We run a 200 mm wafer line and want to replace hand dipping at open baths with an automated wet etch bench.
Operators should only load and unload. We expect to order 12 a year for our sites.

1. Strip resist in sulphuric acid and peroxide at up to 150 °C, then etch oxide in buffered hydrofluoric acid at 25 °C. Rinse after each, and hand the wafers back dry.
2. A batch is 50 wafers in two open carriers: 25 slots at 6.35 mm, 203 mm long, 219 mm high, with side flanges 234 mm across, 210 mm above the foot. A full pair weighs 5 kg. Liquid must cover the wafers by at least 30 mm.
3. Output: 150 wafers an hour, with no single step over 12 minutes.
4. The hot bath must reach 150 °C from 20 °C within 1.5 hours.
5. Carriers arrive by trolley at the left front and leave at the right front, both at 900 ± 10 mm.
6. Space, over everything with doors shut: 7.6 m long, 2.25 m deep, 3.0 m high. Dry mass: 4,000 kg at most.
7. It must come in by a door 1.8 m wide and 2.4 m high, off a straight corridor.
8. Supply: 400 V three-phase, 32 A, 20 kW at most. Air, nitrogen, carbon dioxide, pure water, chemicals, drains and exhaust connect at the rear.
9. A stop, or loss of air or power, must not drop a batch or leave a chemical valve open. Leaks must be caught, with room for 110% of the largest bath above.
10. Wafers stay in filtered air, and wearing parts must not shed on to them.
11. Pumps and chemical filters must come out from the front, with the baths in place.

This is a premium machine: yield and uptime come before price. The maker should be a normal equipment builder, with machining, metal and plastics fabrication, assembly and test, and outside suppliers for castings, mouldings, glass, coatings, electronics and controls.

The designer's answer:

**What the batch and the room dictate**

1. **Eight stations.** The work needs a load place, hot bath, rinse, cold bath, rinse, dryer and unload place. I add a wash for the gripper, because it carries acid from one batch to the next. Three batches an hour give 150 wafers, so each has 20 minutes. A 12 minute step leaves 8 for handling.

2. **One row.** Two rows would shorten the bench. But plumbing, tanks, robot and services already take 1900 mm in depth, and a second row of tanks 580 deep makes 2480, over the 2250 allowed. One row is 6810 long and fits.

3. **Five modules.** A single frame would not turn in from the corridor. End modules are 1470 wide, process modules 1490 and the dryer 890, so each rolls through the 1.8 m door end-on. They stand on 22 levelling feet, about 150 kg each (3300/22).

**Moving wafers without dropping dirt on them**

4. **Robot behind the tanks.** An overhead gantry's guides would wear above open wafers. I put the track at the rear, downstream of the filtered air, and reach forward. The price is overhang: the batch hangs 755 mm in front of the rail seats, or 37 N m for 5 kg. Two rails 300 mm apart take this as 123 N each; the robot's own weight adds to it and must still be summed.

5. **A track across four seams.** Each frame gets steel pads, milled after welding, with 8 mm dowels between modules. Rails in two lengths of 3395 and four racks of 255 whole teeth bridge the seams. The 400 W motor gives 1.27 × 10 × 0.95 / 0.030 = 402 N at the pinion. The 6186 mm between ports takes 7.7 s at 800 mm/s.

6. **Lift and grip.** A 16 × 10 ball screw lifts 550 mm; a dip needs 541. Two jaws swing under the carriers' flanges. What dips is stainless rod in a seamless PFA sleeve.

**Two acids that exclude each other's tanks**

7. **Tanks.** Hydrofluoric acid dissolves quartz, and 150 °C leaves PVDF no margin. So the hot bath is fused from 10 mm quartz plate, and the cold one welded from PVDF. Rinsers are HDPE. Each inner tank is 280 × 460 × 300, or 38.6 litres. The quartz tank's overflow holes begin 39 mm above the wafers.

8. **Heat against PVC.** PVC is easy to weld and resists the fumes, but softens above about 60 °C. The hot tank therefore stands on PTFE with air round it, and hot lines cross PVC in PTFE bushes, a PTFE plate or wide holes. A PTFE shield covers the plumbing board behind the hot units. The carrier rest in the quartz tank is 7 and 11 mm smaller than the tank, as PTFE grows and quartz does not.

9. **Heater.** 45 litres × 1.7 kg × 2 kJ × 130 K / 6 kW is 55 minutes before losses. Hence 6 kW.

10. **Rinsing.** A plug opens a 130 mm hole in the floor. Through that bore alone the tank empties in about 4 s; the 15 mm space under the carrier rest will slow it.

**Drying, and the fire it brings**

11. **Alcohol vapour.** A spin dryer needs a fast rotor and seals beside clean wafers. I choose slow withdrawal from water into alcohol vapour, then hot nitrogen. A cradle with 240 mm stroke does it. The cost is a flammable liquid, so vessel, bubbler and valves sit in an exhausted, earthed stainless box with vapour and flame detectors and a carbon dioxide nozzle. The cradle's motor and the gas heater stand in it too, but aren't specified as explosion-proof: they must be, or move out.

**Leaks, stops and hands**

12. **Electrics on top.** Floor cabinets would stand below the baths and their leaks. A housing on the roof keeps them dry and brings the height to 2680.

13. **Sumps.** Each process module has a tray formed without a seam, falling 1% to a sensor and drain. It holds about 88 litres up to its sling holes.

14. **Nothing falls.** The lift and cradle have brakes. Check valves hold jaws, tables, shutters, lids and plugs when air is dumped. Chemical valves spring shut.

15. **Ports.** A sliding table takes the carriers in behind a shutter. The light curtain stands 105 mm before the table's edge; at a hand speed of 2 m/s the table must stop within 52 ms, the curtain's own 8 included.

**How a dozen a year are made**

No piece repays an injection mould.

- Frames: S235 box tube 40 mm wide with 3 mm walls, sawn, drilled, welded and powder-coated. A tank bearer with 3000 N spread along it sees 3000 × 1410 / 8 / 8800 = 60 MPa.
- Panels, sinks, most decks and the tall doors: PVC sheet, routed, then welded or bonded. Flat pieces keep fixtures simple.
- Sumps: PVC sheet, heated and formed, with 5° draft and large corner radii.
- Dryer: 304 and 316L sheet, laser-cut, folded and TIG-welded.
- Roof housing and fascias: DC01 sheet, laser-cut, folded and painted.
- Robot's saddle, mast, carriage and head: 6061 aluminium, milled from solid.
- Process lines: PFA tube, bent, with flare nuts, so that units can be taken out.
- Bought: guides, racks, motors, cylinders, pumps, heaters, filters, valves, fan filters, glass, sensors and controls.

**Order of assembly**

1. Weld the frames, the dryer's with its box and front. Mill the pads, coat, and fit feet and castors.
2. Fit the dryer's vessel, cradle and plumbing.
3. Fit sumps, sinks, tanks, pumps and pipes, and the gripper wash.
4. Roll the modules in, level and bolt them.
5. Lay rails and racks, then fit saddle, mast, head and energy chain.
6. Fit pilot valves, tables and shutters, and lay the module wiring.
7. Close rear walls, doors, front panels and roof.
8. Set the roof housing and fan filters, connect the switchgear, and hang the rear hatches.
9. Teach the stations, cycle, and count particles.

**Check against the brief**

1. Both chemistries, rinses and drying: provided; results to be tested.
2. Batch of 50: met, carriers and jaws take 451 of the tank's 460 mm. Cover: met, 39 mm in the worse bath.
3. 150 wafers an hour: to be tested. Six transfers take about a minute at full speed, before lids and washing. No step over 12 minutes: not shown; the dryer's cycle must be added up.
4. Heating in 1.5 h: to be tested; 55 minutes before losses.
5. Handover: met, 900 mm at both ports; the carriers are lifted over a sill at 950 mm.
6. Space: met, 6822 × 2015 × 2680 over pulls, signal tower and rear stubs. Mass: met on the estimate, 3300 kg; to be weighed.
7. Door: met by the modules, 1490 wide and 2100 high, if the corridor takes their depth of up to 1940; its width must be asked for. To be tested for the roof housing, one welded piece 6810 long, which may not turn in from the corridor. It must be made in five lengths, one to a module, and bolted together on the roof.
8. Power: met, 16.2 kW (heaters 14, fans 0.9, drives 0.8, 24 V supply 0.5). Current: missed at full load. The bath heaters take 17.3 A a phase and the gas heater 8.7 A on one; with the fans' 3.9 and the 24 V supply's 2.1 on that same phase it is 32 A before the supply's losses. Fans and supply must move to the other phases. Services: met, all at the rear.
9. Nothing dropped, valves shut: provided; to be tested. Spills: room met for the baths and the dryer; missed for hot acid, as 150 °C softens PVC. The hot bath must get a sink apart from the rinser's water, which would boil up in the acid; that sink, the sump below and both drains must be PTFE-lined steel, to be tested with a hot spill. The cold bath with full collar is about 47 litres, so 52 are needed and 88 held. The dryer needs 71 and its tray holds 87. Missed for the gripper wash if its drain blocks.
10. Clean air: to be tested. The port shutters and their rods slide above the carriers' path, and must be shrouded or driven from beside it.
11. Service: met for the filters, which hang behind the tall front doors and sliding panes, in the 660 mm that a slid pane frees. To be tested for the pumps: a pane always covers part of them, at best 120 of their 260 mm, so they must come out at a slant. The panes must be made to lift out.

Cost: not costed.

Weak spots I accept or must prove:

- The robot's aisle has no fire shutters, so a fire in one module can draw along it. Every module needs a carbon dioxide nozzle over the aisle and, as the dryer has, a flame detector; the process modules need both under their decks too, by the heaters. The gas, and its danger to people nearby, must be worked out.
- The 52 ms stop is short for an air-driven table. It must be measured, and the curtain moved out 2 mm for each millisecond over, in a hood that no hand can get round, at the cost of a longer reach.
- PVC round the hot lines, and the PVDF lid over the hot bath, need temperature tests; what softens must become PTFE or quartz.
- The gripper wash could hold about 114 litres if its drain blocked, more than its sump. Its filling must be timed, and a level probe must shut its water while the sump can still hold 110%.

The model that follows has none of these changes, and release waits for them all.

design.py (build123d, millimetres) builds the pieces and their assembly, and ends with product, the parts list, where each made piece names the folder of its shop programs. Its other words: bodies: what moves as one, the first standing still; joins: how the copies of a body hold; joints: a tree, each at 0 in the pose drawn; stops: copies that meet at the end of a range; loops: pins that close a linkage; couples: gears, screws, belts and cables; order: each copy with the way it comes from, and how far; show: about six seconds of the product at work; yearly: how many are made in a year; spec: the ratings, loads, sizes and flows of such a product; drives: what moves each axis; tools: tool points with their payload; harnesses: wires and cables with their ends, holds and runs, cut to length. Part 1 of 9:

FILE: design.py
"""Automatic batch wet etch bench for two 200 mm carriers: load module, two process modules, dryer, unload module."""

from contextlib import contextmanager
from dataclasses import dataclass
from math import asin, atan, ceil, cos, degrees, hypot, pi, radians, sin, sqrt, tan

from build123d import *


X, Y, Z = Vector(1, 0, 0), Vector(0, 1, 0), Vector(0, 0, 1)
CUT = Mode.SUBTRACT
CLEAR = {4: 4.5, 5: 5.5, 6: 6.6, 8: 9, 10: 11}  # ISO 273 medium
PITCH = {3: 0.5, 4: 0.7, 5: 0.8, 6: 1, 8: 1.25, 10: 1.5, 12: 1.75, 16: 2, 18: 1, 20: 1.5, 22: 1.5, 25: 1.5, 27: 2, 30: 1.5}
DOWEL_FIT, SEAT_FIT = 0.02, 0.02  # the holes of pressed dowels and the seats of bearings (N7) are under size by these

# Cabinet: x from the left end, y from the front face backward, z from the floor
PORT_W, PROCESS_W, DRYER_W = 1470, 1490, 890
LENGTH, DEPTH = 2 * PORT_W + 2 * PROCESS_W + DRYER_W, 1900
BASE_Z, ROOF_Z, SKIN, SEAM = 100, 2100, 10, 2
WALL_H, WALL_Z = ROOF_Z - BASE_Z, (ROOF_Z + BASE_Z) / 2
FRAME_W = {"Port": PORT_W - SKIN, "Process": PROCESS_W, "Dryer": DRYER_W}
LOAD_X, ETCH_X = (PORT_W + SKIN) / 2, (PORT_W + PROCESS_W / 2, PORT_W + 1.5 * PROCESS_W)
DRYER_X = PORT_W + 2 * PROCESS_W + DRYER_W / 2
MODULES = {"load": ("Port", LOAD_X), "A": ("Process", ETCH_X[0]), "B": ("Process", ETCH_X[1]), "dryer": ("Dryer", DRYER_X), "unload": ("Port", LENGTH - LOAD_X)}

# Frames of welded box tube
TUBE, TUBE_WALL, TUBE_R, RAIL_H, BEAM_H = 40, 3, 4, 60, 80
FLOOR_Z, BEARER_Z, CEILING_Z = BASE_Z + BEAM_H, 520, ROOF_Z - SKIN - RAIL_H
FRONT_Y, REAR_Y, TRACK_Y, END_POST_Y = SKIN + TUBE / 2, DEPTH - SKIN - TUBE / 2, 1620, 1200
FLOOR_RAIL_Y, BEARER_Y, DECK_RAIL_Y, ROOF_RAIL_Y = (360, 1250), (590, 1080), (120, 1250), 1190
LEG_H, DECK_LEG_T, SILL_RAIL_Z, MULLION_X = 290, 15, 905, 650
LATCH_RAIL_Z = 1825  # the upper end hatches and the rear hatches latch behind these rails, which carry their guard switches
END_RAIL_Z, REAR_RAIL_Z = (950, 1035, LATCH_RAIL_Z), (1035, LATCH_RAIL_Z)
TIE_BOLT_Z, TIE_ACCESS_D = (330, 1940), 25
DRYER_SETBACK = 15  # the dryer's front rails stand behind its doors, gaskets and door frame
FOOT_PLATE, FOOT_TOE, FOOT_AT, CASTOR_AT, MID_FOOT_X = (190, 195, 10), 85, (50, 65), (145, 150), 610
CASTOR_WHEEL, CASTOR_TRAIL, CASTOR_DROP = 65, 32, 55  # the wheels hang just clear once the feet are down

# Skin
STRIP_W, MULLION, JAMB_W, PLINTH_Z, HEADER_Z = 50, (625, 670), 125, 170, 2050
SILL_Z, PORT_X, PORT_OPENING, PORT_SILL_Z = (890, 930), 312, (368, 530), 950
HATCH, WIDE_HATCH, HATCH_LIFT = (575, 720), (1130, 775), 6
HATCH_PULLS, WIDE_HATCH_PULLS, LATCH_DROP = (160, 150), (265, 175), 70  # off the middle, below the top
END_SEAM_Y, UPPER_HATCH_Z = STRIP_W + WIDE_HATCH[0], 1055
SCREEN_BAY = (MULLION[1], PORT_W - STRIP_W)
FILLER_W = SCREEN_BAY[1] - SCREEN_BAY[0] - HATCH[0]
COVER, COVER_SCREWS, COVER_Z, END_COVER_AT = (150, 290), (136, 276), 332, (1440, 283)
PULL, PULL_CUTOUT, PULL_POCKET, PULL_FLOOR = (114, 72), (90, 46), (76, 32), 3
PANEL_HOLE, LATCH_HOLE = 22.5, (20.2, 20.2, 7)  # IEC 60947-5-1; the four flats keep a latch from turning
LATCH_GRIP, LATCH_CAM, DRYER_CAM, CAM_T, CAM_RAMP, CAM_FLAG = SKIN + TUBE, 55, 62, 4, (12, 2.5), (30, 45)  # the flag lies 4 under its guard switch
DOOR, DOOR_T, DOOR_GAP, STILE, FOAM_T = (616, 1874), 8, 3, 25, 3
DOOR_Z, DOOR_LATCH_Z, DOOR_PULL_Z, DOOR_PULL_IN = (PLINTH_Z + HEADER_Z) / 2, 2000, 1135, 57
WINDOW, WINDOW_Z, WINDOW_R, WINDOW_LAP, PANE_T = (516, 688), 1616, 25, 8, 4
HINGE_IN, HINGE_Y, HINGE_H, PIVOT_PIN, PIVOT_BORE, DOOR_STOP_H = 60, 20, 40, 8, 8.2, 20  # pivots behind the door
DOOR_STOP_W = 2 * (DOOR[0] + SEAM / 2 - HINGE_IN - HINGE_Y + DOOR_T)
STEEL_T, DRYER_SHEET_T, DRYER_OPENING = 1.5, 2, 772
DRYER_DOOR_W = (DRYER_OPENING - SEAM) / 2 - DOOR_GAP
DRYER_DOORS = {"lower": (170, 968, 928, 843), "upper": (1287, 2035, 1993, 1403)}  # z of sill, head, latch, pull
DRYER_WINDOW, DRYER_WINDOW_Z, DRYER_NOTCH = (276, 636), 1636, (88, 216)
FASCIA_H, FASCIA_D, FASCIA_SCREW_IN = 200, 30, 200

# Behind the dryer's front: closed doors shut on gaskets all round, against a door frame that is welded in
DRYER_PAN_D, DRYER_GASKET, DOOR_FRAME_T, DRYER_RAIL_Z = 14, (12, 8), 3, 1000
DRYER_DOOR_T, BOX_Y = DRYER_PAN_D + DRYER_SHEET_T, SKIN + DRYER_SETBACK
DOORWAY, DOORWAY_DROP, DISPLAY_WAY, HAND_HOLE, HAND_HOLE_Z = (704, 708), 20, (200, 130, 10), (120, 150, 20), 1190  # drop: under the door's head
DRYER_PIVOT_IN, PIVOT_Y, DRYER_DOOR_SWING, DRYER_PIVOT_HOLE, PIVOT_PLAY = 10, 8.5, 100, 5.2, 0.5
PIVOT_SPAN, PIVOT_BAR_T = DRYER_OPENING - 2 * (DOOR_GAP + DRYER_PIVOT_IN), 12
PIVOT_HEAD, PIVOT_THREAD, PIVOT_JOURNAL, PIVOT_RELIEF, PIVOT_KEY = (11, 6), (8, 16), (5, 4), (6.4, 2), (5, 3.5)  # diameter or flats, length
STAY_R, STAY_T, STAY_DROP, STAY_HOOK, STAY_RIB, STAY_LAND, STAY_SLOT = (75, 91), 5, 27, (60, 12), (300, 16), (70, 15), (80, 44, 9)  # from the pivot; slot: y, width, height
GLAZING_ROOM, WINDOW_FRAME_W, WINDOW_EAR, BACK_SCREW_IN = 2, (24, 14), (30, 30), 6.5  # round the pane; sides, and top and bottom

# Instruments: screens are (width, height, z), and their cut-outs are smaller by SCREEN_RIM a side
CAMERA_SCREEN, TOUCH_SCREEN, DRYER_SCREEN, UNLOAD_SCREEN = (396, 326, 1795), (448, 394, 1370), (172, 144, 1097), (132, 98, 1442)
SCREEN_X, UNLOAD_SCREEN_X, SCREEN_RIM, BEZEL_T = 1052, 6015, 14, 8
BUTTON_Z, BUTTON_PITCH, BUTTONS, UNLOAD_BUTTON_X = 1126, 53, 6, 6222
BUTTON_X = [sum(SCREEN_BAY) / 2 + BUTTON_PITCH * (i - (BUTTONS - 1) / 2) for i in range(BUTTONS)]
LOAD_STOP_X, UNLOAD_STOP_X, JAMB_STOP, STOP_STROKE = 797, 5990, (75, 1186), 4
REAR_STOP_AT = (635, 1450)  # on both port modules' rear walls, so that one is always within 2.1 m
SOUNDER_AT, SOUNDER_CUTOUT = (294, 1795), 66
TOWER_X, TOWER_Z, TOWER_OUT, TOWER_D, TOWER_BASE_H, LAMP_Z, LAMP_H, LAMP_RING_H, LAMP_STEM_D = 107, 1790, 50, 50, 58, 2128, 64, 13, 6
TOWER_SCREWS = [(-20, 42), (20, 42)]
GAUGES = {"Flow": (62, 60), "Bath": (72, 36), "Exhaust": (48, 24)}
FASCIA_GAUGES = {"A": [("Flow", -78), ("Bath", 78)], "B": [("Flow", -236), ("Flow", -78), ("Exhaust", 80)], "dryer": [("Exhaust", 0)]}
GAUGE_WINDOWS = {"Flow": (30, 32, 0), "Bath": (44, 12, 4), "Exhaust": (24, 10, 2)}  # width, height, above the middle
LARGE_BORDER, SMALL_BORDER, GUARD_T = 44, 16, 2

# Roof
FFU_W, FFU_D, FFU_Y, FFU_LEDGE, FFU_STEP, FFU_SINK, GASKET_T = {"wide": 1260, "narrow": 660}, 980, 620, 18, 92, 4, 2
MOUNT_SLOT = 3  # the mounting slots of fan filters and ionisers are longer than wide by this
HOUSING_Y, HOUSING_Z, DUCT_H = (1210, 1785), 2680, 60
HOUSING_D, HOUSING_H = HOUSING_Y[1] - HOUSING_Y[0], HOUSING_Z - ROOF_Z
HOUSING_COVER_W, HOUSING_COVER_H, BULKHEAD_D, BULKHEAD_SCREW = {"wide": 1420, "narrow": 740}, 500, 30, 180
BULKHEADS = [(0, 1), (PORT_W, 1), (PORT_W + PROCESS_W, 1), (DRYER_X - DRYER_W / 2, 1), (DRYER_X + DRYER_W / 2, -1), (LENGTH, -1)]  # x of the web, side of the flanges

# Carriers for 200 mm wafers (SEMI E1: wafer slots 200)
WAFER_D, WAFER_T, SLOTS, SLOT_PITCH, WAFER_Z = 200, 0.725, 25, 6.35, 118
CARRIER_L, CARRIER_H, CARRIER_IN, CARRIER_WALL, CARRIER_END, CARRIER_GAP = 203.2, 219, 188, 12, 10, 2
FLANGE_W, FLANGE_Z, SEAT_ROD_D, SEAT_ANGLE = 234, 210, 12, 30
SEAT_RODS = [(side * (WAFER_D + SEAT_ROD_D) / 2 * sin(radians(SEAT_ANGLE)), WAFER_Z - (WAFER_D + SEAT_ROD_D) / 2 * cos(radians(SEAT_ANGLE))) for side in (-1, 1)]
NEST, NEST_WALL, NEST_FLARE, REST_RIM = (192, 412), 3, 30, 18  # above its upright wall a nest opens by this angle

# Stations, in a row under the jaws
LINE_Y, WASH_X, TANK_PITCH, DECK_Z, PLATE = 830, 840, 600, 1100, 10
BATH_U, RINSER_U = -TANK_PITCH / 2, TANK_PITCH / 2  # u: x from the middle of a process module
TANK, TANK_Z, REST_Z, REST_PLENUM = (280, 460, 300), 750, 785, 15  # inside sizes, underside, seat of the carriers, room under it
COLLAR, COLLAR_Z = (380, 560), 930  # inside sizes, underside
TANK_R, NOTCH, NOTCH_PITCH = 10, 10, 40  # inside radius of the bent walls; the weir's notches
SINK_W, SINK_Y, SINK_Z, BAY_Y, LOUVRE_Y, SCREEN_WALL_Y, APRON_Z = 1380, (440, 1240), BEARER_Z + 25, 100, 1130, 540, 1230
RIB_Y, RIB_Z, RIB_SEAT_W, DUMP_SEAT_W, DUMP_Z = (530, LOUVRE_Y), SINK_Z - 2, 75, 64, SINK_Z - 5  # level seats in the sink's falling floor
GUTTER_Y, GUTTER_W, GUTTER_RIM_Z, GUTTER_Z = 700, 50, SINK_Z - 7, (SINK_Z - 8, SINK_Z - 18)  # its floor falls from left to right
REACH_HOLES, REACH_D, REACH_PLUG_D, SHELF_NOTCH = {"bath": (-313, 705), "rinser": (388, 705)}, 120, 132, (130, 90)  # a forearm passes, ISO 15534-2
SKIRT_Z, GUARD_RAIL, GUARD_GROOVE, GUARD_TRACKS, SPLASH_PANE, PANE_LAP = 266, (24, 50), (6, 20), (7, 17), (720, 5), 19  # widths and depths; lap: in the upper groove
SHELF_Z, SHELF_T, RIB_SPAN, BATH_RIB_SPAN, DECK_HOLE_SPAN = 735, 20, 300, 370, 460
BATH_WINDOW, HOT_REST_PLAY = (400, 540, 10), (7, 11)  # air round a hot bath; PTFE grows by this much up to 180 C, quartz not at all
STAND_T, STAND_SPAN, STAND_SEAT, STAND_SLOT, STAND_ARCH = 25, 477, (310, 15, 14.5), 60, (200, 182)  # seat: width, height of its rim, depth
SUMP_W, SUMP_L, SUMP_H, SUMP_Y = {"Port": 1336, "Process": 1390}, 1792, 80, 985  # over the floor
SUMP_T, SUMP_DRAFT, SUMP_R, SLING_HOLE = 8.8, 5, (60, 40), 20  # a sheet of 10 thins to SUMP_T
SUMP_FALL, SUMP_DRAIN_Y, SUMP_DRAIN, SUMP_DRAIN_DROP = 0.01, 1820, (25, 50, 21), 90  # toward the rear; the pipe's diameter, bend radius and bore
SUMP_SENSOR_Y = 1790  # at the low end, where a leak gathers
DECK_SCREW_U, DECK_SCREW_Y = (SINK_W + PLATE) / 2, (600, 1070)
EXHAUST_D, DRYER_EXHAUST_D, EXHAUST_Z, DRAIN_D, DRAIN_R, DRAIN_AT, STUB = 200, 150, 690, 63, 126, (645, 380), 40
DUMP_D, DUMP_STROKE, DUMP_PLUG_T, DUMP_RING, DUMP_SCREW_DEPTH, DUMP_SCREWS = 130, 40, 20, (140, 5), 14, [(-38, 0), (38, 0)]
DUMP_GROOVE, DUMP_THREAD = (6.5, 4), 17
LID, LID_AXIS, LID_ARM_W, LID_CHEEK, LID_FLANGE = (320, 500, 6), (520, 1150), 60, 15, 84
LID_FACE, LID_GASKET_T, LID_SHAFT_D, LID_BRACKET_FOOT, CROSS_PIN = LID_ARM_W / 2 + 1 + LID_CHEEK, 2.5, 12, 20, 5
LID_BRACKET_SCREWS, LID_ACTUATOR_SCREWS, LID_PIN_X = [(0, -32), (0, 14)], [(-34, 34), (34, -34)], 15

# Plumbing: 3/4 inch PFA tube with flare fittings; units hang on a board at (u, z)
PIPE_D, PIPE_BORE, PIPE_R, SOCKET, FLARE_D = 19.05, 15.85, 40, 15, 30
DOSE_D, DOSE_BORE, DOSE_R, DOSE_FLARE_D = 12.7, 9.5, 30, 22  # dosing lines are 1/2 inch
BOARD_Y, BOARD_T, BOARD_Z, PIPE_OUT, PIPE_WAY, DOSE_WAY = 385, 20, 280, 70, 32, 14
SHIELD, SHIELD_AT, SHIELD_R = (780, 620, 5), (-292, 698), 12  # PTFE, let into the board under all that runs hot
PIPE_Y = BOARD_Y - PIPE_OUT
PUMP_AT, HEATER_AT, FILTER_AT, BATH_VALVE_AT, WATER_VALVE_AT = (-40, 480), (-600, 660), (-450, 740), (BATH_U, 480), (RINSER_U + 110, 480)
DOSER_AT, DOSE_PITCH, DOSE_Z = (-225, 920), 40, 1064
DOSE_U = (DOSER_AT[0] - DOSE_PITCH / 2, DOSER_AT[0] + DOSE_PITCH / 2)
MOUTH = {"Pump": 110, "Heater": 260, "Filter": 180, "Gas heater": 140, "Doser": 85, "Valve": 50, "Tee": 45, "Union": 30}  # from a unit's middle
UNIT_SCREWS = {
    "Pump": [(-110, 85), (110, 85)],
    "Heater": [(-66, 180), (66, -180)],
    "Filter": [(-66, 100), (66, -100)],
    "Gas heater": [(-50, 70), (50, -70)],
    "Valve": [(-40, 40), (40, -40)],
    "Doser": [(-52, 40), (52, -40)],
}
BOARD_UNITS = [("Pump", PUMP_AT), ("Heater", HEATER_AT), ("Filter", FILTER_AT), ("Valve", BATH_VALVE_AT), ("Valve", WATER_VALVE_AT), ("Doser", DOSER_AT)]
INLET_V, VENT_OFF, VENT_ORIFICE, PUMP_DEPTH, REGULATOR_STUD = -180, 32, 1.5, 135, (12, 10)  # floor inlets lie near the tanks' fronts; the vent stands beside the filter's inlet
OVERFLOW_AT, FILL_AT, NOZZLE_OUT = (130, -260), (WATER_VALVE_AT[0] - RINSER_U, INLET_V), 40  # from a tank's middle
VENT_U, OVERFILL_U, OVERFILL_Z, OVERFILL_DROP_Y = FILTER_AT[0] + VENT_OFF, BATH_U - OVERFLOW_AT[0], 1035, 1450
COLLAR_INLETS = [u - BATH_U for u in (*DOSE_U, VENT_U)]
PUMP_LOOP_Z, SERVICE_Z, FEED_Z, OVERFLOW_Z, SPRAY_FEED_Z, HEATER_LOOP_Z = 300, 360, 610, 790, 960, 1000
SPRAY_X, GAS_BAR_X, SPRAY_Y, SPRAY_Z, SPRAY_END_Y, BULKHEAD_IN = 150, 160, 490, 1074, 1115, 40
JET_D, JET_DIP, JET_SKEW, JET_THROW = 0.8, 45, 10, 128  # throw: from the loop to the wafers' rims
SPRAY_CLIP, SPRAY_PLAY, GAS_JET_D, GAS_JETS = 16, 0.2, 1.2, (9, 440)  # mouth of the notches that hold a loop; count and span
HOT_WALL_PIPES, COLD_WALL_PIPES = [(BATH_U + OVERFLOW_AT[0], OVERFLOW_Z), (BATH_U, FEED_Z)], [(WATER_VALVE_AT[0], FEED_Z), (RINSER_U, SPRAY_FEED_Z)]
WALL_BUSH_RELIEF, FLOW_CELL_U, FLOW_CELL_Z, LEAK_SENSOR_AT = (27.7, 3), -420, 700, (200, 200)
PROBE_THREAD, PROBE_HEAD, PROBE_L = 18, 36, 150
BATH_PROBES = {"Temperature probe": (BATH_U + 176, 600), "Level probe": (BATH_U + 176, 660)}  # they hang from the deck into the overflow collar
RINSER_PROBES = {"Resistivity probe": (RINSER_U - 100, 568)}
SINK_OUTLETS = [(BATH_U, EXHAUST_Z, EXHAUST_D), (RINSER_U, EXHAUST_Z, EXHAUST_D)]
REAR_HOLES = [(u, z, d + 2) for u, z, d in (*SINK_OUTLETS, (*DRAIN_AT, DRAIN_D))] + [(WATER_VALVE_AT[0], SERVICE_Z, FLARE_D)]
REAR_HOLES += [(u, SERVICE_Z, DOSE_FLARE_D) for u in DOSE_U]
HOT_UNIONS, UNION_PLATE_AT = [(OVERFILL_U, SERVICE_Z), (BATH_U, SERVICE_Z)], ((OVERFILL_U + BATH_U) / 2, SERVICE_Z)
UNION_PLATE, UNION_SPIGOT, UNION_PLATE_SCREWS = (210, 116), (190, 62, 15), [(UNION_PLATE_AT[0], SERVICE_Z + v) for v in (-46, 46)]
WASH_DRAIN_AT, SIDE_SERVICE_U, WASH_WAY, PIPE_SUPPORT_Y = (120, 150), -90, 24, 1130
WASH_SERVICE_U = (SIDE_SERVICE_U, 0, WASH_DRAIN_AT[0])
LOAD_REAR_HOLES = [(WASH_X - LOAD_X + u, SERVICE_Z, FLARE_D) for u in WASH_SERVICE_U]

# Dryer
VESSEL_T, BOX_W, APRON_Y, DECK_FLANGE = 3, DRYER_W - 2 * (TUBE + DRYER_SHEET_T), 1235, 30  # the closed box round all that holds alcohol
TRAY_H, TRAY_END_Y, TRAY_DRAIN_AT, LIMBER_HOLE, FIN_Z, WELD_PLAY = 80, 1886, (200, 195), (60, 15), 2085, 0.4
RAIL_NOTCH_ROOM = 0.8  # all round a front rail, where it passes through a side
DRYER_DECK_SCREW_Y, DRYER_DECK_SCREW_Z, DECK_NOTCH, DRYER_BOARD_Z, BOARD_FLANGE = (300, 1000), DECK_Z + 17, (200, 50), (400, 1020), 40
CRADLE_STROKE, CRADLE_ROD_D, CRADLE_DRIVE_Y, CRADLE_YOKE_Z, CRADLE_MOUNT_Z = 240, 20, 440, (430, 450), (500, 515)
CRADLE_T, CRADLE_FLOOR, CRADLE_SPIGOT, CRADLE_SCREWS, CRADLE_GUIDES, CRADLE_GUIDE_D = 20, 8, (16, 6), (140, 34), 88, 16
CRADLE_ROD_THREAD, CRADLE_YOKE_SCREWS, VESSEL_VENT_Z, VESSEL_PROBE_AT, VESSEL_PROBE_L = 22, (-15, 15), (830, 846), (-100, 565), 420
VENT_HOOD_W, VENT_HOOD_Z, VAPOUR_DETECTOR_AT = 364, (600, 865), (20, 425)
GLAND, GLAND_BORE, GLAND_SPIGOT, GLAND_LIP, GLAND_GROOVE = (50, 55), 32, 40, 5, (CRADLE_ROD_D + 5, 4)
GLAND_SEAL_Z, GLAND_CLIP_Z, DRYER_BOARD_T, VESSEL_PORT_AT, DRYER_WATER_U = 45, 53, 5, (165, -150), 310
DRYER_DRAIN_U = VESSEL_PORT_AT[0] + SIDE_SERVICE_U
GAS_VALVE_AT, DRYER_VALVE_AT, ALCOHOL_VALVE_AT = (-260, 480), (VESSEL_PORT_AT[0], 480), (-80, 480)
NIPPLE_L = SPRAY_Z - SPRAY_FEED_Z - 2 * (MOUTH["Tee"] - SOCKET)
GAS_HEATER_AT = (GAS_VALVE_AT[0], GAS_VALVE_AT[1] + MOUTH["Valve"] + NIPPLE_L - 2 * SOCKET + MOUTH["Gas heater"])
BUBBLER, BUBBLER_WALL, BUBBLER_CAP_T, BUBBLER_PORTS, CONNECTOR_THREAD = (114.3, 170), 3, 8, 48, 27  # 4 inch pipe; the ports lie on a square
BUBBLER_AT, BUBBLER_SCREWS = (70, PIPE_Y - BUBBLER_PORTS / 2, 610), [(-35, -32), (35, -32)]
CARRIER_GAS_U, ALCOHOL_Z = -160, 900
DRYER_UNITS = [("Valve", "Valve", GAS_VALVE_AT), ("Gas heater", "Gas heater", GAS_HEATER_AT), ("Valve", "Valve", DRYER_VALVE_AT), ("Valve", "Stop valve", ALCOHOL_VALVE_AT)]
DRYER_SERVICE_U = (GAS_VALVE_AT[0], ALCOHOL_VALVE_AT[0], DRYER_DRAIN_U, DRYER_WATER_U)
FIRE_NOZZLE_AT, FIRE_NOZZLE_STEM, FIRE_D, FIRE_BORE, RELEASE_VALVE, BOX_EYE_AT = (-280, 570), 18, 12, 9, (44, 70), (60, 230)
DRYER_REAR_HOLES = [(0, EXHAUST_Z, DRYER_EXHAUST_D + 2), (*FIRE_NOZZLE_AT, DOSE_FLARE_D), (*TRAY_DRAIN_AT, WASH_WAY)] + [(u, SERVICE_Z, FLARE_D) for u in DRYER_SERVICE_U]

# Exhaust dampers and ionisers
DUCTS = {  # diameter, wall, y of the mouth, u of each duct, side of the actuator
    "Exhaust": (EXHAUST_D, 4, SINK_Y[1] - PLATE, (RINSER_U, BATH_U), X),
    "Dryer": (DRYER_EXHAUST_D, 2, APRON_Y, (0,), -X),
}
DAMPER_Y, DAMPER_SWING, BLADE_GAP, SPINDLE_D, SPINDLE_BORE, SPINDLE_OUT = 1770, 45, 3, 16, 16.25, (10, 80)
DAMPER_SEAT, SEAT_RELIEF, DAMPER_CASE, DAMPER_HUB_D, DAMPER_SCREW_AT = (130, 50, 15), (36, 3), (110, 66, 46), 30, (-95, 0, 4)
IONISER, IONISER_SCREW_SPAN, IONISER_TAB_T, IONISER_TIE_Y, IONISER_WAY = (1200, 30, 42), 1320, 3, 1420, (2070, 20)

# Ports: table and shutter
PORT_DECK_Z, PORT_DECK_X, PORT_DECK_Y = BEARER_Z + LEG_H + PLATE, (75, PORT_W - 45), (75, 1270)
TABLE, TABLE_OFF, TABLE_Y, LOAD_Z, TABLE_FLOOR, TABLE_SCREWS = (300, 452, 25), -10, 360, 900, 15, (50, 100)  # off: the plate's middle from the nest's
TABLE_CLAMP, TABLE_CLAMP_Z = (70, 120, 2), 6
TABLE_STROKE, TABLE_Z = LINE_Y - TABLE_Y, LOAD_Z - TABLE_FLOOR
SLIDE, SLIDER_L, SLIDE_Y, SLIDE_SCREWS, SLIDE_FOOT = (70, 720, 45), 130, (TABLE_Y + LINE_Y) / 2, (50, 696), 6
TABLE_HANDLE, TABLE_HANDLE_R, TABLE_HANDLE_AT, SENSOR_SCREWS, SENSOR_FOOT, SENSOR_WAY = (146, 68, 16), 24, (-55, -224), (-18, 18), 4, 12
POCKET_W, POCKET_Z, POCKET_T, GUIDE_Y, GUIDE, GUIDE_Z = 400, 1500, 5, 570, 24, 1800
SHUTTER_STROKE, SHUTTER_ROD_Y, SHUTTER_LUG_Z, SHUTTER_Y = 320, 545, 1130, GUIDE_Y + GUIDE / 2
CURTAIN, CURTAIN_Y, CURTAIN_LEAD_Z, CURTAIN_WAY = (16, 540, 13), 19, 1470, 14  # light curtains, just inside the openings and 105 before the tables

# Robot (guides: rail width and height, block width, length and top, its screw pattern, screw size)
GUIDES = {25: (23, 22, 48, 84, 40, (35, 35), 6), 20: (20, 17.5, 44, 77.5, 30, (36, 32), 5)}
GREASE_NIPPLE = (6, 6)  # diameter, length
PAD_T, TRACK_BEAM_Z, TRACK_Z, RACK_Z, RACK, PINION_D = 15, (870, 1170), (890, 1190), 1145, (22, 24), 60
PAD_Y, PAD_EDGES, RAIL_HOLE_PITCH, SEAM_DOWEL = TRACK_Y - TUBE / 2 - PAD_T, (-60, 20), 60, (8, 40)
TRACK_L, RACK_L, RACKS = (LENGTH - 2 * SKIN) / 2, 255 * 2 * pi, 4  # rails and racks bridge the modules' seams; a rack is 255 whole teeth of module 2
PAD_LAND, PAD_LAND_H = (RACK_Z + RACK[0] / 2 - TRACK_Z[1], -GUIDES[25][0] / 2), 3  # its edges locate rack and rail
TROUGH, TROUGH_Y, BUFFER_AT, BUFFER_L = (60, 55), 1330, (1533, 1000), 30
SADDLE, SADDLE_Z, SADDLE_Y, BLOCK_SPAN = (460, 364, 20), 1040, PAD_Y - GUIDES[25][4], 360
PINION_AT, MOTOR_SCREWS, MOTOR_PILOT = (135, RACK_Z - RACK[0] / 2 - PINION_D / 2), 49.5, 50  # 60 mm servo flange
SADDLE_LAND, MAST_LAND, MAST_LAND_Z = 5, 3, (1230, 1940)  # raised faces whose edges locate the mast and its rails
MAST, MAST_Z, MAST_Y = (180, 100, 12), (830, 1985), SADDLE_Y - SADDLE[2]
MAST_IN, WEB_Y = (MAST[0] - 2 * MAST[2], MAST[1] - MAST[2]), MAST_Y - MAST[2]
MAST_SCREWS = [(side * x, z) for x, z in ((55, 890), (55, 1085), (20, 1210)) for side in (-1, 1)]
LIFT_RAIL_X, LIFT_RAIL_Z, LIFT_RAIL_SCREW_Z, LIFT_STROKE = 52, (1160, 1950), range(1190, 1900, 160), 550
MAST_BLOCKS = {"Motor plate": (1044, 15), "Foot block": (1120, 30), "Top block": (1960, 25)}  # underside, thickness
SCREW_OUT, MAST_BLOCK_SCREWS, COVER_W, LIFT_BUFFER_X = 54, (20, 68), 120, -45  # out: in front of the mast's web
JAW_Z, JAW_X, JAW_DROP, JAW_SPAN, JAW_ROD, LEVER, GRIP_STROKE = 1830, 112, 300, 440, 10, 95, 5
JAW_SHAFT_D, JAW_JOURNAL, JAW_THREAD, JAW_BEND_R, LEVER_PIN = 25, 20, 10, 15, 8
JAW_SLEEVE_D, JAW_SLEEVE_DROP, BEARING_NUT_H = 11, 40, 9
CARRIAGE, CARRIAGE_Y, LIFT_BLOCK_SPAN, EAR, HEAD_SCREWS = (152, 220, 48), WEB_Y - GUIDES[20][4], 140, 20, (138, 64)
NUT_SCREWS, CARRIAGE_GRIP, RAIL_BORE, YOKE_DROP = (33, 19), 22, 9, 22
HEAD, HEAD_Y, HEAD_TOP, HEAD_WALL, HEAD_FLOOR = (290, 120, 140), CARRIAGE_Y - CARRIAGE[2] - EAR, 42, 18, 12
GRIP_OUT, GRIP_FOOT, GRIP_H, GRIP_SCREWS, LEVER_OUT = 93, HEAD_TOP - HEAD[1] + HEAD_FLOOR, 38, [(-17, -17), (17, 17)], 73
HEAD_LID_SCREWS = (100, HEAD[2] - HEAD_WALL)
PURGE_AT = (60, GRIP_FOOT, 32)  # air bleeds into the head here and keeps the fumes out
BEARINGS = {6201: (12, 18.4, 32, 10), 6004: (20, 27, 42, 12)}  # bore, inner ring, outside, width
CIRCLIPS, CLIP_PLAY = {32: (33.7, 1.2, 3.2, 5.4), 42: (44.5, 1.75, 4.1, 5.9)}, 0.1  # DIN 472: groove, thickness, width, lugs
FOOT_SHOULDER, SCREW_JOURNAL = 3, 43
FOOT_CLIP_Z = FOOT_SHOULDER + 2 * BEARINGS[6201][3]
SCREW_Z = MAST_BLOCKS["Foot block"][0] + FOOT_CLIP_Z  # the ball screw's shoulder
BATCH_Z = JAW_Z - JAW_DROP + JAW_SLEEVE_D / 2 - FLANGE_Z
OVERTRAVEL, TRIP_PAST = 45, 20  # beyond a port's station: to the buffer, and to where the limit switch trips
TRAVEL_END = PORT_X - OVERTRAVEL
BUFFER_NOTCH = (SKIN + TUBE + BUFFER_L + SADDLE[0] / 2 - TRAVEL_END, 50)  # in both edges of the saddle

# Energy chain and the loop from mast to head
CHAIN, CHAIN_R, CHAIN_PITCH, CHAIN_CLAMP, CHAIN_SCREW_SPAN = (50, 25), 90, 45, (20, 19), 36  # width and height; clamp: length and bore
CHAIN_Z, TOW_U, TOW_ARM_T, TOW_SCREW_Z = BEARER_Z + LEG_H + STEEL_T + CHAIN[1] / 2, 140, 3, 1020
ANCHOR_X, BEND_X, TOW_Z = LENGTH / 2 + TOW_U, (WASH_X + TRAVEL_END) / 2 + TOW_U - 5, CHAIN_Z + 2 * CHAIN_R - CHAIN[1] / 2
CHAIN_L = ANCHOR_X + WASH_X + TOW_U - 2 * BEND_X + pi * CHAIN_R
TROUGH_TIE_U, TROUGH_WINDOW = 260, (400, 0, 160, 30, 12)
GLIDE_X, GLIDE_W, GLIDE_FORK = (ANCHOR_X + CHAIN_CLAMP[0] / 2 + 1, 6100), 54, (640, TROUGH_WINDOW[3])
GLIDE_SCREWS = [(GLIDE_X[0] + 20, side * (GLIDE_W + GLIDE_FORK[1]) / 4) for side in (-1, 1)]
HOME_SWITCH_AT, MAST_TIE_OUT, MAST_TIE_Z, HEAD_ENTRY = (50, 1190), 18, (1330, 1600), (88, 55)

# The rear chase: stations and cable lanes on the back of the liners (the unload module mirrors the load module's u)
LINER_Y, CHASE_Y, TIE_HOLE, TIE_BRIDGE = TRACK_Y - TUBE / 2, 1670, 4.5, 12  # a cable tie passes through two holes
SPINE_Z, STATION_Z, TRUNK_TIE_Z, POWER_Z, RISER_TIE_Z, FORK_Z = 1930, 1620, 1370, 1270, (1780, 1420), 760
STATION, STATION_SCREW_SPAN, AIR_UNIT_U, AIR_UNIT_SCREW_SPAN = (280, 120, 75), 300, -130, 190
STATION_U = {"Port": -170, "Process": 200, "Dryer": -60}
TRUNK_U = {"Port": -170, "Process": 170, "Dryer": -170}
HEATER_LANE_U, EXHAUST_SENSOR_U = {"Process": -632, "Dryer": -350}, {"Process": 80, "Dryer": -260}
SPINE_TIES = {"Port": (60, 300, 540), "Process": (-560, -280, 40, 370, 560), "Dryer": (-270, 0, 270)}
POWER_TIES = {"Port": (), "Process": (-480, -200, 100, 330, 560), "Dryer": (-250, 200)}
RISER_U = {"supply": -100, "heaters": -40, "robot": 450}
REAR_STOP_TIES = (40, 300, 560)
LIMIT_SWITCH_AT, EYE_AT, EYE_THREAD = (PORT_X - TRIP_PAST - MAST[0] / 2 - LOAD_X, 1400), {"Port": (300, 1750), "Dryer": (200, 1750)}, 18  # eye: camera or flame detector
SWITCH_THREAD, LIMIT_SWITCH_L, GUARD_SWITCH_L, GUARD_OFF, SWITCH_BRACKET_T = 18, 72, 41, 30, 5  # off: behind the rail that the cam grips, out of its field
ISOLATOR, ISOLATOR_Z, ISOLATOR_SCREW_SPAN, INLET_Z, MAINS_THREAD, AIR_THREAD, EARTH_Z = (110, 150, 110), 880, 136, 600, 25, 20, 570
HOST_AT, HOST_THREAD, CABLE_WAY = (10, 1940), 20, (0, 1700, 300, 80, 20)

# Ways of the wiring in the modules
TRUNK_WAY, HEATER_WAY, DUMP_WAY = (440, 50), (340, 20), (230, 660, 20)  # through the boards: z and diameter, the last with its u
APRON_GROMMET_Z = 456
BOARD_TIE_Z, DRYER_HEATER_TIE_Z, LIP_TIE_U, LIP_TIE_Z = (720, 900), 620, (-150, -480), DECK_Z - 25
STOP_WAY = (JAMB_STOP[0] - PROCESS_W / 2, LIP_TIE_Z, 12)
DECK_WAY, DECK_WAY_D = {"Process": (-50, 330), "Dryer": (TRUNK_U["Dryer"], 430)}, 30
PORT_TRUNK_X, PORT_TIE_Y, PORT_RISER, SLIDE_WAY = LOAD_X + TRUNK_U["Port"], (1060, 520), (600, 190, 60), (450, 925, 90, 60, 20)
LOOP_TIE, TABLE_TIE, LOOP_WAY = (-62, 455), (-135, -110), (-62, 380, 18, 50, 8)  # the carrier sensor's lead, from the port's middle
TIE_STRIP, STRIP_TIE_Z, POCKET_TIE_X, POCKET_TIE_Y = (23, 3), (1000, 1200, 1420), (110, -110), 200
RIB_TIE, CRADLE_TIE, SHUTTER_TIE_Y, SHUTTER_TIE_Z = (600, 640), (-110, 815), 400, 1730

# Switchgear in the roof housing, on two plates that face the rear
GEAR_PLATE, GEAR_PLATE_T, GEAR_PLATE_AT, GEAR_BAYS = (PROCESS_W - STEEL_T, 380, 25), 2.5, (1520, 2470), {PORT_W: "Power", PORT_W + PROCESS_W: "Control"}
DIN_RAIL, DIN_RAIL_U, DIN_SCREW_SPAN, ENTRY_OUT = (1200, 35, 7.5), -130, 1000, 46  # IEC 60715 TH35; wires enter this far from the plate
DUCT, DUCT_V, DUCT_SLOT, DUCT_PITCH = (1330, 60, 80), 158, 22, 25
CABLE_BAR, CABLE_BAR_AT, PLATE_EARTH_AT = (30, 4), (1735, 2310), (-625, 70)
BAR_TIES = {"roof": -350, "left": RISER_U["supply"], "right": -60, "heaters": HOST_AT[0], "fans": 70}
GROMMETS, GROMMET_HOLE = {"fans": (2900, 2140), "roof": (3020, 2118)}, 20  # x and z in the duct cover
ROOF_TIE_U, ROOF_TIE_Y = GROMMETS["roof"][0] - ETCH_X[1], (1000, 600, 200)
DEVICES = {  # width, height, depth, and how many slices or fins show
    "Control breakers": (72, 90, 75, 4),
    "Breaker group": (180, 90, 75, 10),
    "Contactor": (54, 85, 97, 1),
    "Heater relay": (54, 110, 125, 6),
    "Power supply": (70, 125, 125, 1),
    "Backup supply": (120, 125, 125, 1),
    "Fuse module": (45, 90, 100, 8),
    "Terminal strip": (120, 60, 70, 24),
    "PLC": (300, 100, 75, 6),
    "Safety relay": (135, 100, 115, 6),
}
END_CLAMP = (9.5, 49, 33)
CLAMPED_SIDES = {"K3": (-1,), "G2": (-1, 1), "G1": (-1, 1), "A1": (1,)}  # by tag: the ends of each row, and both sides of the heavy supplies
SERVO_DRIVE, SERVO_DRIVE_U, SERVO_SCREW_SPAN = (40, 150, 150), {"TRAVEL": 500, "LIFT": 550}, 166

# Interface board: four leak and two level channels
PCB, PCB_SEAT, HOLDER_U, CHANNEL_X = (160, 80, 1.6), 16, 50, range(-40, 61, 20)
CONTACT_GROUPS = {"J9": ("LEAK", [1, 2, 3, 4]), "J10": ("HEAT_A", [5]), "J11": ("HEAT_B", [6])}
HEADERS = {  # x, y, turn
    "J1": (-68, -30, 0),
    **{f"J{n}": (x, -30, 0) for n, x in enumerate(CHANNEL_X, 2)},
    "J8": (-55, -12, 90),
    **{ref: (CHANNEL_X[channels[-1] - 1], 30, 0) for ref, (_, channels) in CONTACT_GROUPS.items()},
}

# Where cables and hoses meet the bought units: kind, place and way out, in the unit's own frame
COLLARS = {"M23": (23, 8), "M17": (17, 6), "M12": (12, 6), "M8": (8, 5), "fitting": (13, 8), "lead": (9, 5), "screw": (12, 5)}  # diameter, height
CHECK_VALVE = (16, 8)  # it traps the air when the supply is dumped, so that nothing falls
PLUG_L = {"M23": 64, "M17": 52, "M12 power": 46, "M12": 40, "M8": 30, "RJ45": 22, "ring": 11, "pluggable": 10, "ferrule": 5, "spring": 2, "screw": 2}
SOCKETS = {
    "Station": {
        "supply": ("M23 19", (100, 60, 35), Y),
        "bus": ("M12 4", (40, 60, 35), Y),
        "air": ("fitting", (-70, 60, 35), Y),
        "ioniser": ("M12 4", (70, 60, 62), Y),
        "guard": ("M12 4", (20, 60, 62), Y),
        "hoses": ("fitting", (-50, -72, 35), -Y),
        "terminals": ("spring", (70, -60, 25), -Y),
        "grip a": ("fitting", (-130, -60, 50), -Y),
        "grip b": ("fitting", (-115, -60, 50), -Y),
        "purge": ("fitting", (-95, -60, 50), -Y),
        "side": ("spring", (-110, -60, 20), -Y),
        **{f"net {i}": ("M12 4", (10 + 30 * i, -60, 62), -Y) for i in (1, 2, 3)},
    },
    "Air unit": {"in": ("fitting", (-30, -30, 20), -Y), "left": ("fitting", (60, 30, 30), Y), "right": ("fitting", (-60, 30, 30), Y), "coil": ("M12 4", (-70, -30, 45), -Y)},
    "Main isolator": {"in": ("ferrule", (0, -75, -80), -Y), "out": ("ferrule", (0, 75, -80), Y)},
    "Air inlet": {"in": ("fitting", (0, 0, -22), -Z)},
    "Host socket": {"net": ("RJ45", (0, 0, -22), -Z)},
    "PLC": {f"net {i}": ("RJ45", (135 - 22 * i, 0, 75), Z) for i in range(8)},
    "Servo drive": {"motor": ("pluggable 3.81 8", (0, -50, SERVO_DRIVE[2]), Z), "bus": ("RJ45", (0, 50, SERVO_DRIVE[2]), Z)},
    "Pump regulator": {"a": ("fitting", (20, 0, 26), X)},
    "Valve": {"a": ("fitting", (0, 17, 150), Z), "b": ("fitting", (0, -17, 150), Z)},
    "Stop valve": {"a": ("fitting", (0, 17, 150), Z)},
    "Doser": {"a": ("fitting", (-20, 30, 130), Z), "b": ("fitting", (20, 30, 130), Z), "lead": ("M8 4", (36, -27, 102), X)},
    "Dump cylinder": {"a": ("fitting", (0, -28, 50), -Y), "b": ("fitting", (0, -28, 124), -Y)},
    "Lid actuator": {"a": ("fitting", (-39, 0, 30), -X), "b": ("fitting", (-39, 0, 60), -X), "lead": ("M8 4", (-20, 0, 90), -X)},
    "Heater": {"lead": ("M23 6", (HEATER_LANE_U["Process"] - HEATER_AT[0], -120, 175), -Y)},
    "Gas heater": {"lead": ("screw", (-40, 80, PIPE_OUT), -X)},
    "Flow cell": {"lead": ("M8 4", (40, 0, 22), X)},
    "Leak sensor": {"lead": ("lead", (0, 0, 14), Z)},
    "Exhaust sensor": {"lead": ("M8 4", (0, 0, 50), Z)},
    "Vapour detector": {"lead": ("M8 4", (0, 0, 70), Z)},
    "Damper actuator": {"lead": ("lead", (-60, -DAMPER_CASE[1] / 2, 23), -Y)},
    "Ioniser": {"lead": ("M12 4", (0, IONISER[1] / 2, -18), Y)},
    **{f"{kind} probe": {"lead": ("M8 4", (0, 0, PROBE_HEAD), Z)} for kind in ("Temperature", "Level", "Resistivity", "Vessel")},
    "Cradle cylinder": {"lead": ("lead", (0, 27, 300), Y)},
    "Table cylinder": {f"{name} {side}": (kind, (side * SLIDE[0] / 2, y, 20), X * side) for side in (-1, 1) for name, kind, y in (("a", "fitting", 313), ("b", "fitting", 330), ("lead", "M8 4", 348))},
    "Shutter cylinder": {"a": ("fitting", (0, -13.5, 10), -Y), "b": ("fitting", (0, -13.5, SHUTTER_STROKE + 58), -Y), "lead": ("M8 5", (0, -11, 40), -Y)},
    "Carrier sensor": {"lead": ("M8 4", (0, 0, 0), -Z)},
    "Grip cylinder": {"a": ("fitting", (22.5, 8, 28), X), "b": ("fitting", (22.5, 8, 10), X), "lead": ("spring", (22.5, -8, 12), X)},
    "Light curtain": {"lead": ("M8 4", (0, CURTAIN_LEAD_Z, 0), -Z)},
    "Release valve": {"lead": ("M12 4", (0, 50, RELEASE_VALVE[1] / 2 + 18), Z)},
    "Purge restrictor": {"in": ("fitting", (0, 0, 18), Z)},
    "Travel motor": {"motor": ("M17 8", (-26, 44, 175), X)},
    "Lift motor": {"motor": ("M17 8", (12, -50, -120), X)},
    **{f"{kind} switch": {"lead": ("M8 4", (0, 0, 10), Z)} for kind in ("Limit", "Home")},
    "Guard switch": {side: ("M8 4", (side * 10, 0, 12), X * side) for side in (-1, 1)},
    "Camera": {"net": ("M12 4", (0, 0, -16), -Z)},
    "Flame detector": {"lead": ("M8 4", (0, 0, -16), -Z)},
    **{f"{size} fan filter": {side: ("M12 power 3", (side * 40, FFU_D / 2 + 36, 22), X * side) for side in (-1, 1)} for size in ("Wide", "Narrow")},
    **{f"{kind} gauge": {"lead": ("spring", (0, 1.7 - h / 2, -42), -Y)} for kind, (_, h) in GAUGES.items()},
    "Camera monitor": {"lead": ("pluggable 5.08 2", (-150, -120, -50), -Z), "net": ("RJ45", (-150, -80, -50), -Z)},
    "Touch screen": {"lead": ("pluggable 5.08 2", (-180, -20, -70), -Z), "net": ("RJ45", (-180, 20, -70), -Z)},
    "Unload display": {"lead": ("pluggable 5.08 2", (20, -18, -40), -Z), "net": ("RJ45", (20, 18, -40), -Z)},
    "Dryer display": {"lead": ("spring", (-30, -25, -45), -Z)},
    **{f"{colour} button": {"lead": ("spring", (0, 0, -45), -Z)} for colour in ("White", "Red")},
    **{f"{size} stop switch": {"lead": ("spring", (0, -10, -35), -Y)} for size in ("Large", "Small")},
    "Sounder": {"lead": ("screw", (0, 0, -40), -Z)},
    "Tower bracket": {"lead": ("screw", (0, 0, 0), -Z)},
}


# ---------------------------------------------------------------- features that many pieces share


def facing(at, way=Z, across=None):
    """A place whose z points along way; on upright faces its y points up."""
    return Location(Plane(at, x_dir=across or (X if abs(way.Z) > 0.9 else Z.cross(way)), z_dir=way))


def grid(w, h, x=0, y=0):
    """The four corners of a rectangle."""
    return [(x + i * w / 2, y + k * h / 2) for i in (-1, 1) for k in (-1, 1)]


def row(count, span, middle=0):
    """Evenly spaced places."""
    return [middle + span * (i / (count - 1) - 0.5) for i in range(count)]


def about(size, middle=0):
    return middle - size / 2, middle + size / 2


def block(xs, ys, zs, mode=Mode.ADD):
    with Locations((sum(xs) / 2, sum(ys) / 2, sum(zs) / 2)):
        Box(abs(xs[1] - xs[0]), abs(ys[1] - ys[0]), abs(zs[1] - zs[0]), mode=mode)


def pad(w, h, r, zs, at=(0, 0), mode=Mode.ADD):
    """A boss or pocket with round corners, between two heights."""
    with BuildSketch(Plane.XY.offset(min(zs))) as outline:
        with Locations(at):
            RectangleRounded(w, h, r)
    extrude(outline.sketch, abs(zs[1] - zs[0]), mode=mode)


def boss(places, way, d, length, mode=Mode.ADD):
    with Locations(*[facing(at, way) for at in places]):
        Cylinder(d / 2, length, align=(Align.CENTER, Align.CENTER, Align.MIN), mode=mode)


def drill(places, way, d, depth):
    boss(places, way, d, depth, CUT)


def slotted_holes(places, d, zs):
    """Mounting slots along x, between two heights."""
    with BuildSketch(Plane.XY.offset(min(zs))) as outline:
        with Locations(*places):
            SlotCenterToCenter(MOUNT_SLOT, d)
    extrude(outline.sketch, abs(zs[1] - zs[0]), mode=CUT)


def hexagon(flats, zs, mode=Mode.ADD):
    with BuildSketch(Plane.XY.offset(min(zs))) as outline:
        RegularPolygon(flats / 2, 6, major_radius=False)
    extrude(outline.sketch, abs(zs[1] - zs[0]), mode=mode)


def nest(floor, top, r=5):
    """The pocket that locates two carriers, with a lead-in all round."""
    pad(*NEST, r, (floor, top), mode=CUT)
    with BuildSketch(Plane.XY.offset(floor + NEST_WALL)) as outline:
        RectangleRounded(*NEST, r)
    extrude(outline.sketch, top - floor - NEST_WALL, taper=-NEST_FLARE, mode=CUT)


def cutouts(holes=(), windows=()):
    """In a sketch: holes (x, y, d) and windows (x, y, w, h, r)."""
    for d in sorted({hole[2] for hole in holes}):
        with Locations(*[hole[:2] for hole in holes if hole[2] == d]):
            Circle(d / 2, mode=CUT)
    for size in sorted({window[2:] for window in windows}):
        with Locations(*[window[:2] for window in windows if window[2:] == size]):
            RectangleRounded(*size, mode=CUT)


def bridges(across=(), upright=()):
    """The holes for ties at these places, round bundles that run along x or along y."""
    return [(x, v, TIE_HOLE) for x, y in across for v in about(TIE_BRIDGE, y)] + [(u, y, TIE_HOLE) for x, y in upright for u in about(TIE_BRIDGE, x)]


def sockets(unit, checked=False):
    """The collars of a unit's sockets, hose fittings and lead outlets. checked: each fitting sits on a pilot-operated check valve."""
    for kind, at, out in SOCKETS[unit].values():
        if kind.split()[0] in COLLARS:
            d, high = COLLARS[kind.split()[0]]
            boss([Vector(at) - out * 0.8], out, d, high + 0.8)
        if checked and kind == "fitting":
            boss([Vector(at) - out * 3], out, *CHECK_VALVE)


def sheet(w, h, t, holes=(), windows=(), r=0, at=(0, 0)):
    """A flat piece that lies on z = 0, with its middle at at."""
    with BuildPart() as piece:
        with BuildSketch():
            with Locations(at):
                RectangleRounded(w, h, r) if r else Rectangle(w, h)
            cutouts(holes, windows)
        extrude(amount=t)
    return piece.part


def panel(xs, ys, t, holes=(), windows=(), gap=0):
    """A flat piece that fills a bay, less a seam all round."""
    return sheet(xs[1] - xs[0] - 2 * gap, ys[1] - ys[0] - 2 * gap, t, holes, windows, at=(sum(xs) / 2, sum(ys) / 2))

def folded(plane, points, t, length):
    """Sheet bent at an inside radius of t along a line of points in the middle of its thickness."""
    with BuildSketch(plane) as section:
        with BuildLine():
            FilletPolyline(*points, radius=1.5 * t)
        trace(line_width=t)
    extrude(section.sketch, length / 2, both=True)


def pan(w, h, depth, t, holes=(), windows=()):
    """A tray: its outer face on z = 0, four flanges folded toward +z, corners notched."""
    with BuildPart() as piece:
        for plane, across, along in ((Plane.XZ, w, h), (Plane.YZ, h, w)):
            half = (across - t) / 2
            folded(plane, [(-half, depth), (-half, t / 2), (half, t / 2), (half, depth)], t, along - 4 * t)
        for x, y, d in holes:
            drill([(x, y, 0)], Z, d, t)
        for x, y, *size in windows:
            pad(*size, (0, t), (x, y), CUT)
    return piece.part


def box_tube(length, h=TUBE, w=TUBE):
    """Box tube along z from 0."""
    with BuildPart() as piece:
        with BuildSketch():
            RectangleRounded(w, h, TUBE_R)
            RectangleRounded(w - 2 * TUBE_WALL, h - 2 * TUBE_WALL, TUBE_R - TUBE_WALL, mode=CUT)
        extrude(amount=length)
    return piece.part


def turned(*steps, start=0, bore=0):
    """A round piece along z, from steps (diameter, length)."""
    outline, z = [(bore / 2, start)], start
    for d, length in steps:
        outline += [(d / 2, z), (d / 2, z + length)]
        z += length
    with BuildPart() as piece:
        with BuildSketch(Plane.XZ):
            Polygon(*outline, (bore / 2, z), align=None)
        revolve(axis=Axis.Z)
    return piece.part


# ---------------------------------------------------------------- standard parts


def make_screw(d, length):
    head, key = {4: (7, 3), 5: (8.5, 4), 6: (10, 5), 8: (13, 6), 10: (16, 8)}[d]  # ISO 4762
    with BuildPart() as screw:
        add(turned((d, length), (head, d), start=-length))
        hexagon(key, (0.45 * d, d), CUT)
    return screw.part


def make_button_screw(d, length):
    head, high, key = {4: (7.6, 2.2, 2.5), 5: (9.5, 2.75, 3), 6: (10.5, 3.3, 4)}[d]  # ISO 7380
    with BuildPart() as screw:
        with BuildSketch(Plane.XZ):
            Polygon((0, -length), (d / 2, -length), (d / 2, 0), (head / 2, 0), (0.45 * head, 0.4 * high), (0.22 * head, high), (0, high), align=None)
        revolve(axis=Axis.Z)
        hexagon(key, (0.4 * high, high), CUT)
    return screw.part


def make_earth_screw(d, length):
    with BuildPart() as screw:
        add(turned((d, length), (12, 0.7), start=-length))  # its captive toothed washer, DIN 6798
        hexagon(10, (0.7, 4.7))
    return screw.part


def make_nut(d, flats, high):
    with BuildPart() as nut:
        hexagon(flats, (0, high))
        drill([(0, 0, 0)], Z, d, high)
    return nut.part


def make_dowel(d, length):
    with BuildPart() as pin:
        add(turned((d, length)))
        chamfer(pin.edges().filter_by(GeomType.CIRCLE), d / 10)
    return pin.part


def make_ring(bore, d, width):
    return turned((d, width), bore=bore)


def make_circlip(size):
    groove, t, width, lug = CIRCLIPS[size]
    with BuildPart() as clip:
        with BuildSketch():
            Circle(groove / 2)
            Circle(groove / 2 - width, mode=CUT)
            with PolarLocations((groove - lug) / 2 - 0.2, 2, -20, 80):
                Circle(lug / 2)
                Circle(1.25, mode=CUT)
            Polygon((0, 0), (size, -size / 5), (size, size / 5), align=None, mode=CUT)
        extrude(amount=t)
    return clip.part


# ---------------------------------------------------------------- frames


def span(kind):
    """The clear width between a module's posts."""
    return FRAME_W[kind] - 2 * TUBE


def make_base_cross():
    return box_tube(DEPTH - 2 * SKIN, BEAM_H)


def make_top_cross():
    return box_tube(DEPTH - 2 * SKIN, RAIL_H)


def make_mid_cross():
    return box_tube(TRACK_Y - FRONT_Y - TUBE, RAIL_H)


def make_post():
    return box_tube(CEILING_Z - FLOOR_Z)


def make_joint_post():
    """The tie bolts bear on the wall toward +x; key and socket pass through the other."""
    with BuildPart() as post:
        add(make_post())
        for way, d in ((X, CLEAR[10]), (-X, TIE_ACCESS_D)):
            drill([(0, 0, z - FLOOR_Z) for z in TIE_BOLT_Z], way, d, TUBE)
    return post.part


def make_end_post():
    return box_tube(CEILING_Z - BEARER_Z)


def make_leg():
    """Its tapped hole vents it for welding, and takes an earth screw."""
    with BuildPart() as leg:
        add(box_tube(LEG_H))
        drill([(0, 0, EARTH_Z - BEARER_Z)], Y, 6, TUBE)
    return leg.part


def make_deck_leg():
    """Flat bar, which also closes the end of its rail."""
    return sheet(DECK_LEG_T, TUBE, LEG_H)


def make_port_beam():
    return box_tube(span("Port"), BEAM_H)


def make_process_beam():
    return box_tube(span("Process"), BEAM_H)


def make_dryer_beam():
    return box_tube(span("Dryer"), BEAM_H)


def make_port_rail():
    return box_tube(span("Port"), RAIL_H)


def make_process_rail():
    return box_tube(span("Process"), RAIL_H)


def make_dryer_rail():
    return box_tube(span("Dryer"), RAIL_H)


def bearer(kind):
    """A rail under the tanks; the trunk and the heater's cable are tied to its underside."""
    with BuildPart() as rail:
        add(box_tube(span(kind), RAIL_H))
        for u, _, d in bridges(upright=[(TRUNK_U[kind], 0), (HEATER_LANE_U[kind], 0)]):
            drill([(0, -RAIL_H / 2, span(kind) / 2 + u)], Y, d, TUBE_WALL)
    return rail.part


def make_process_bearer():
    return bearer("Process")


def make_dryer_bearer():
    return bearer("Dryer")


def make_port_sill_rail():
    return box_tube(MULLION_X - SKIN - 1.5 * TUBE, BEAM_H)


def make_screen_sill_rail():
    return box_tube(PORT_W - MULLION_X - 1.5 * TUBE, BEAM_H)


def make_end_rail():
    return box_tube(END_POST_Y - FRONT_Y - TUBE, RAIL_H)


def make_foot_plate():
    """Its toe takes the levelling foot, its wing the castor."""
    w, d, t = FOOT_PLATE
    with BuildPart() as plate:
        with BuildSketch() as outline:
            Polygon((0, 0), (FOOT_TOE, 0), (FOOT_TOE, FOOT_TOE), (w, d - FOOT_TOE), (w, d), (0, d), align=None)
            fillet(outline.vertices(), 5)
            cutouts([(*FOOT_AT, 16), (*CASTOR_AT, 16)])
        extrude(amount=t)
    return plate.part


def make_foot():
    seat = BASE_Z - FOOT_PLATE[2]
    with BuildPart() as foot:
        with BuildSketch(Plane.XZ):
            Polygon((0, 0), (30, 0), (30, 8), (13, 16), (13, 24), (8, 24), (8, 130), (0, 130), align=None)
        revolve(axis=Axis.Z)
        hexagon(24, (seat - 13, seat))  # lock nut
    return foot.part
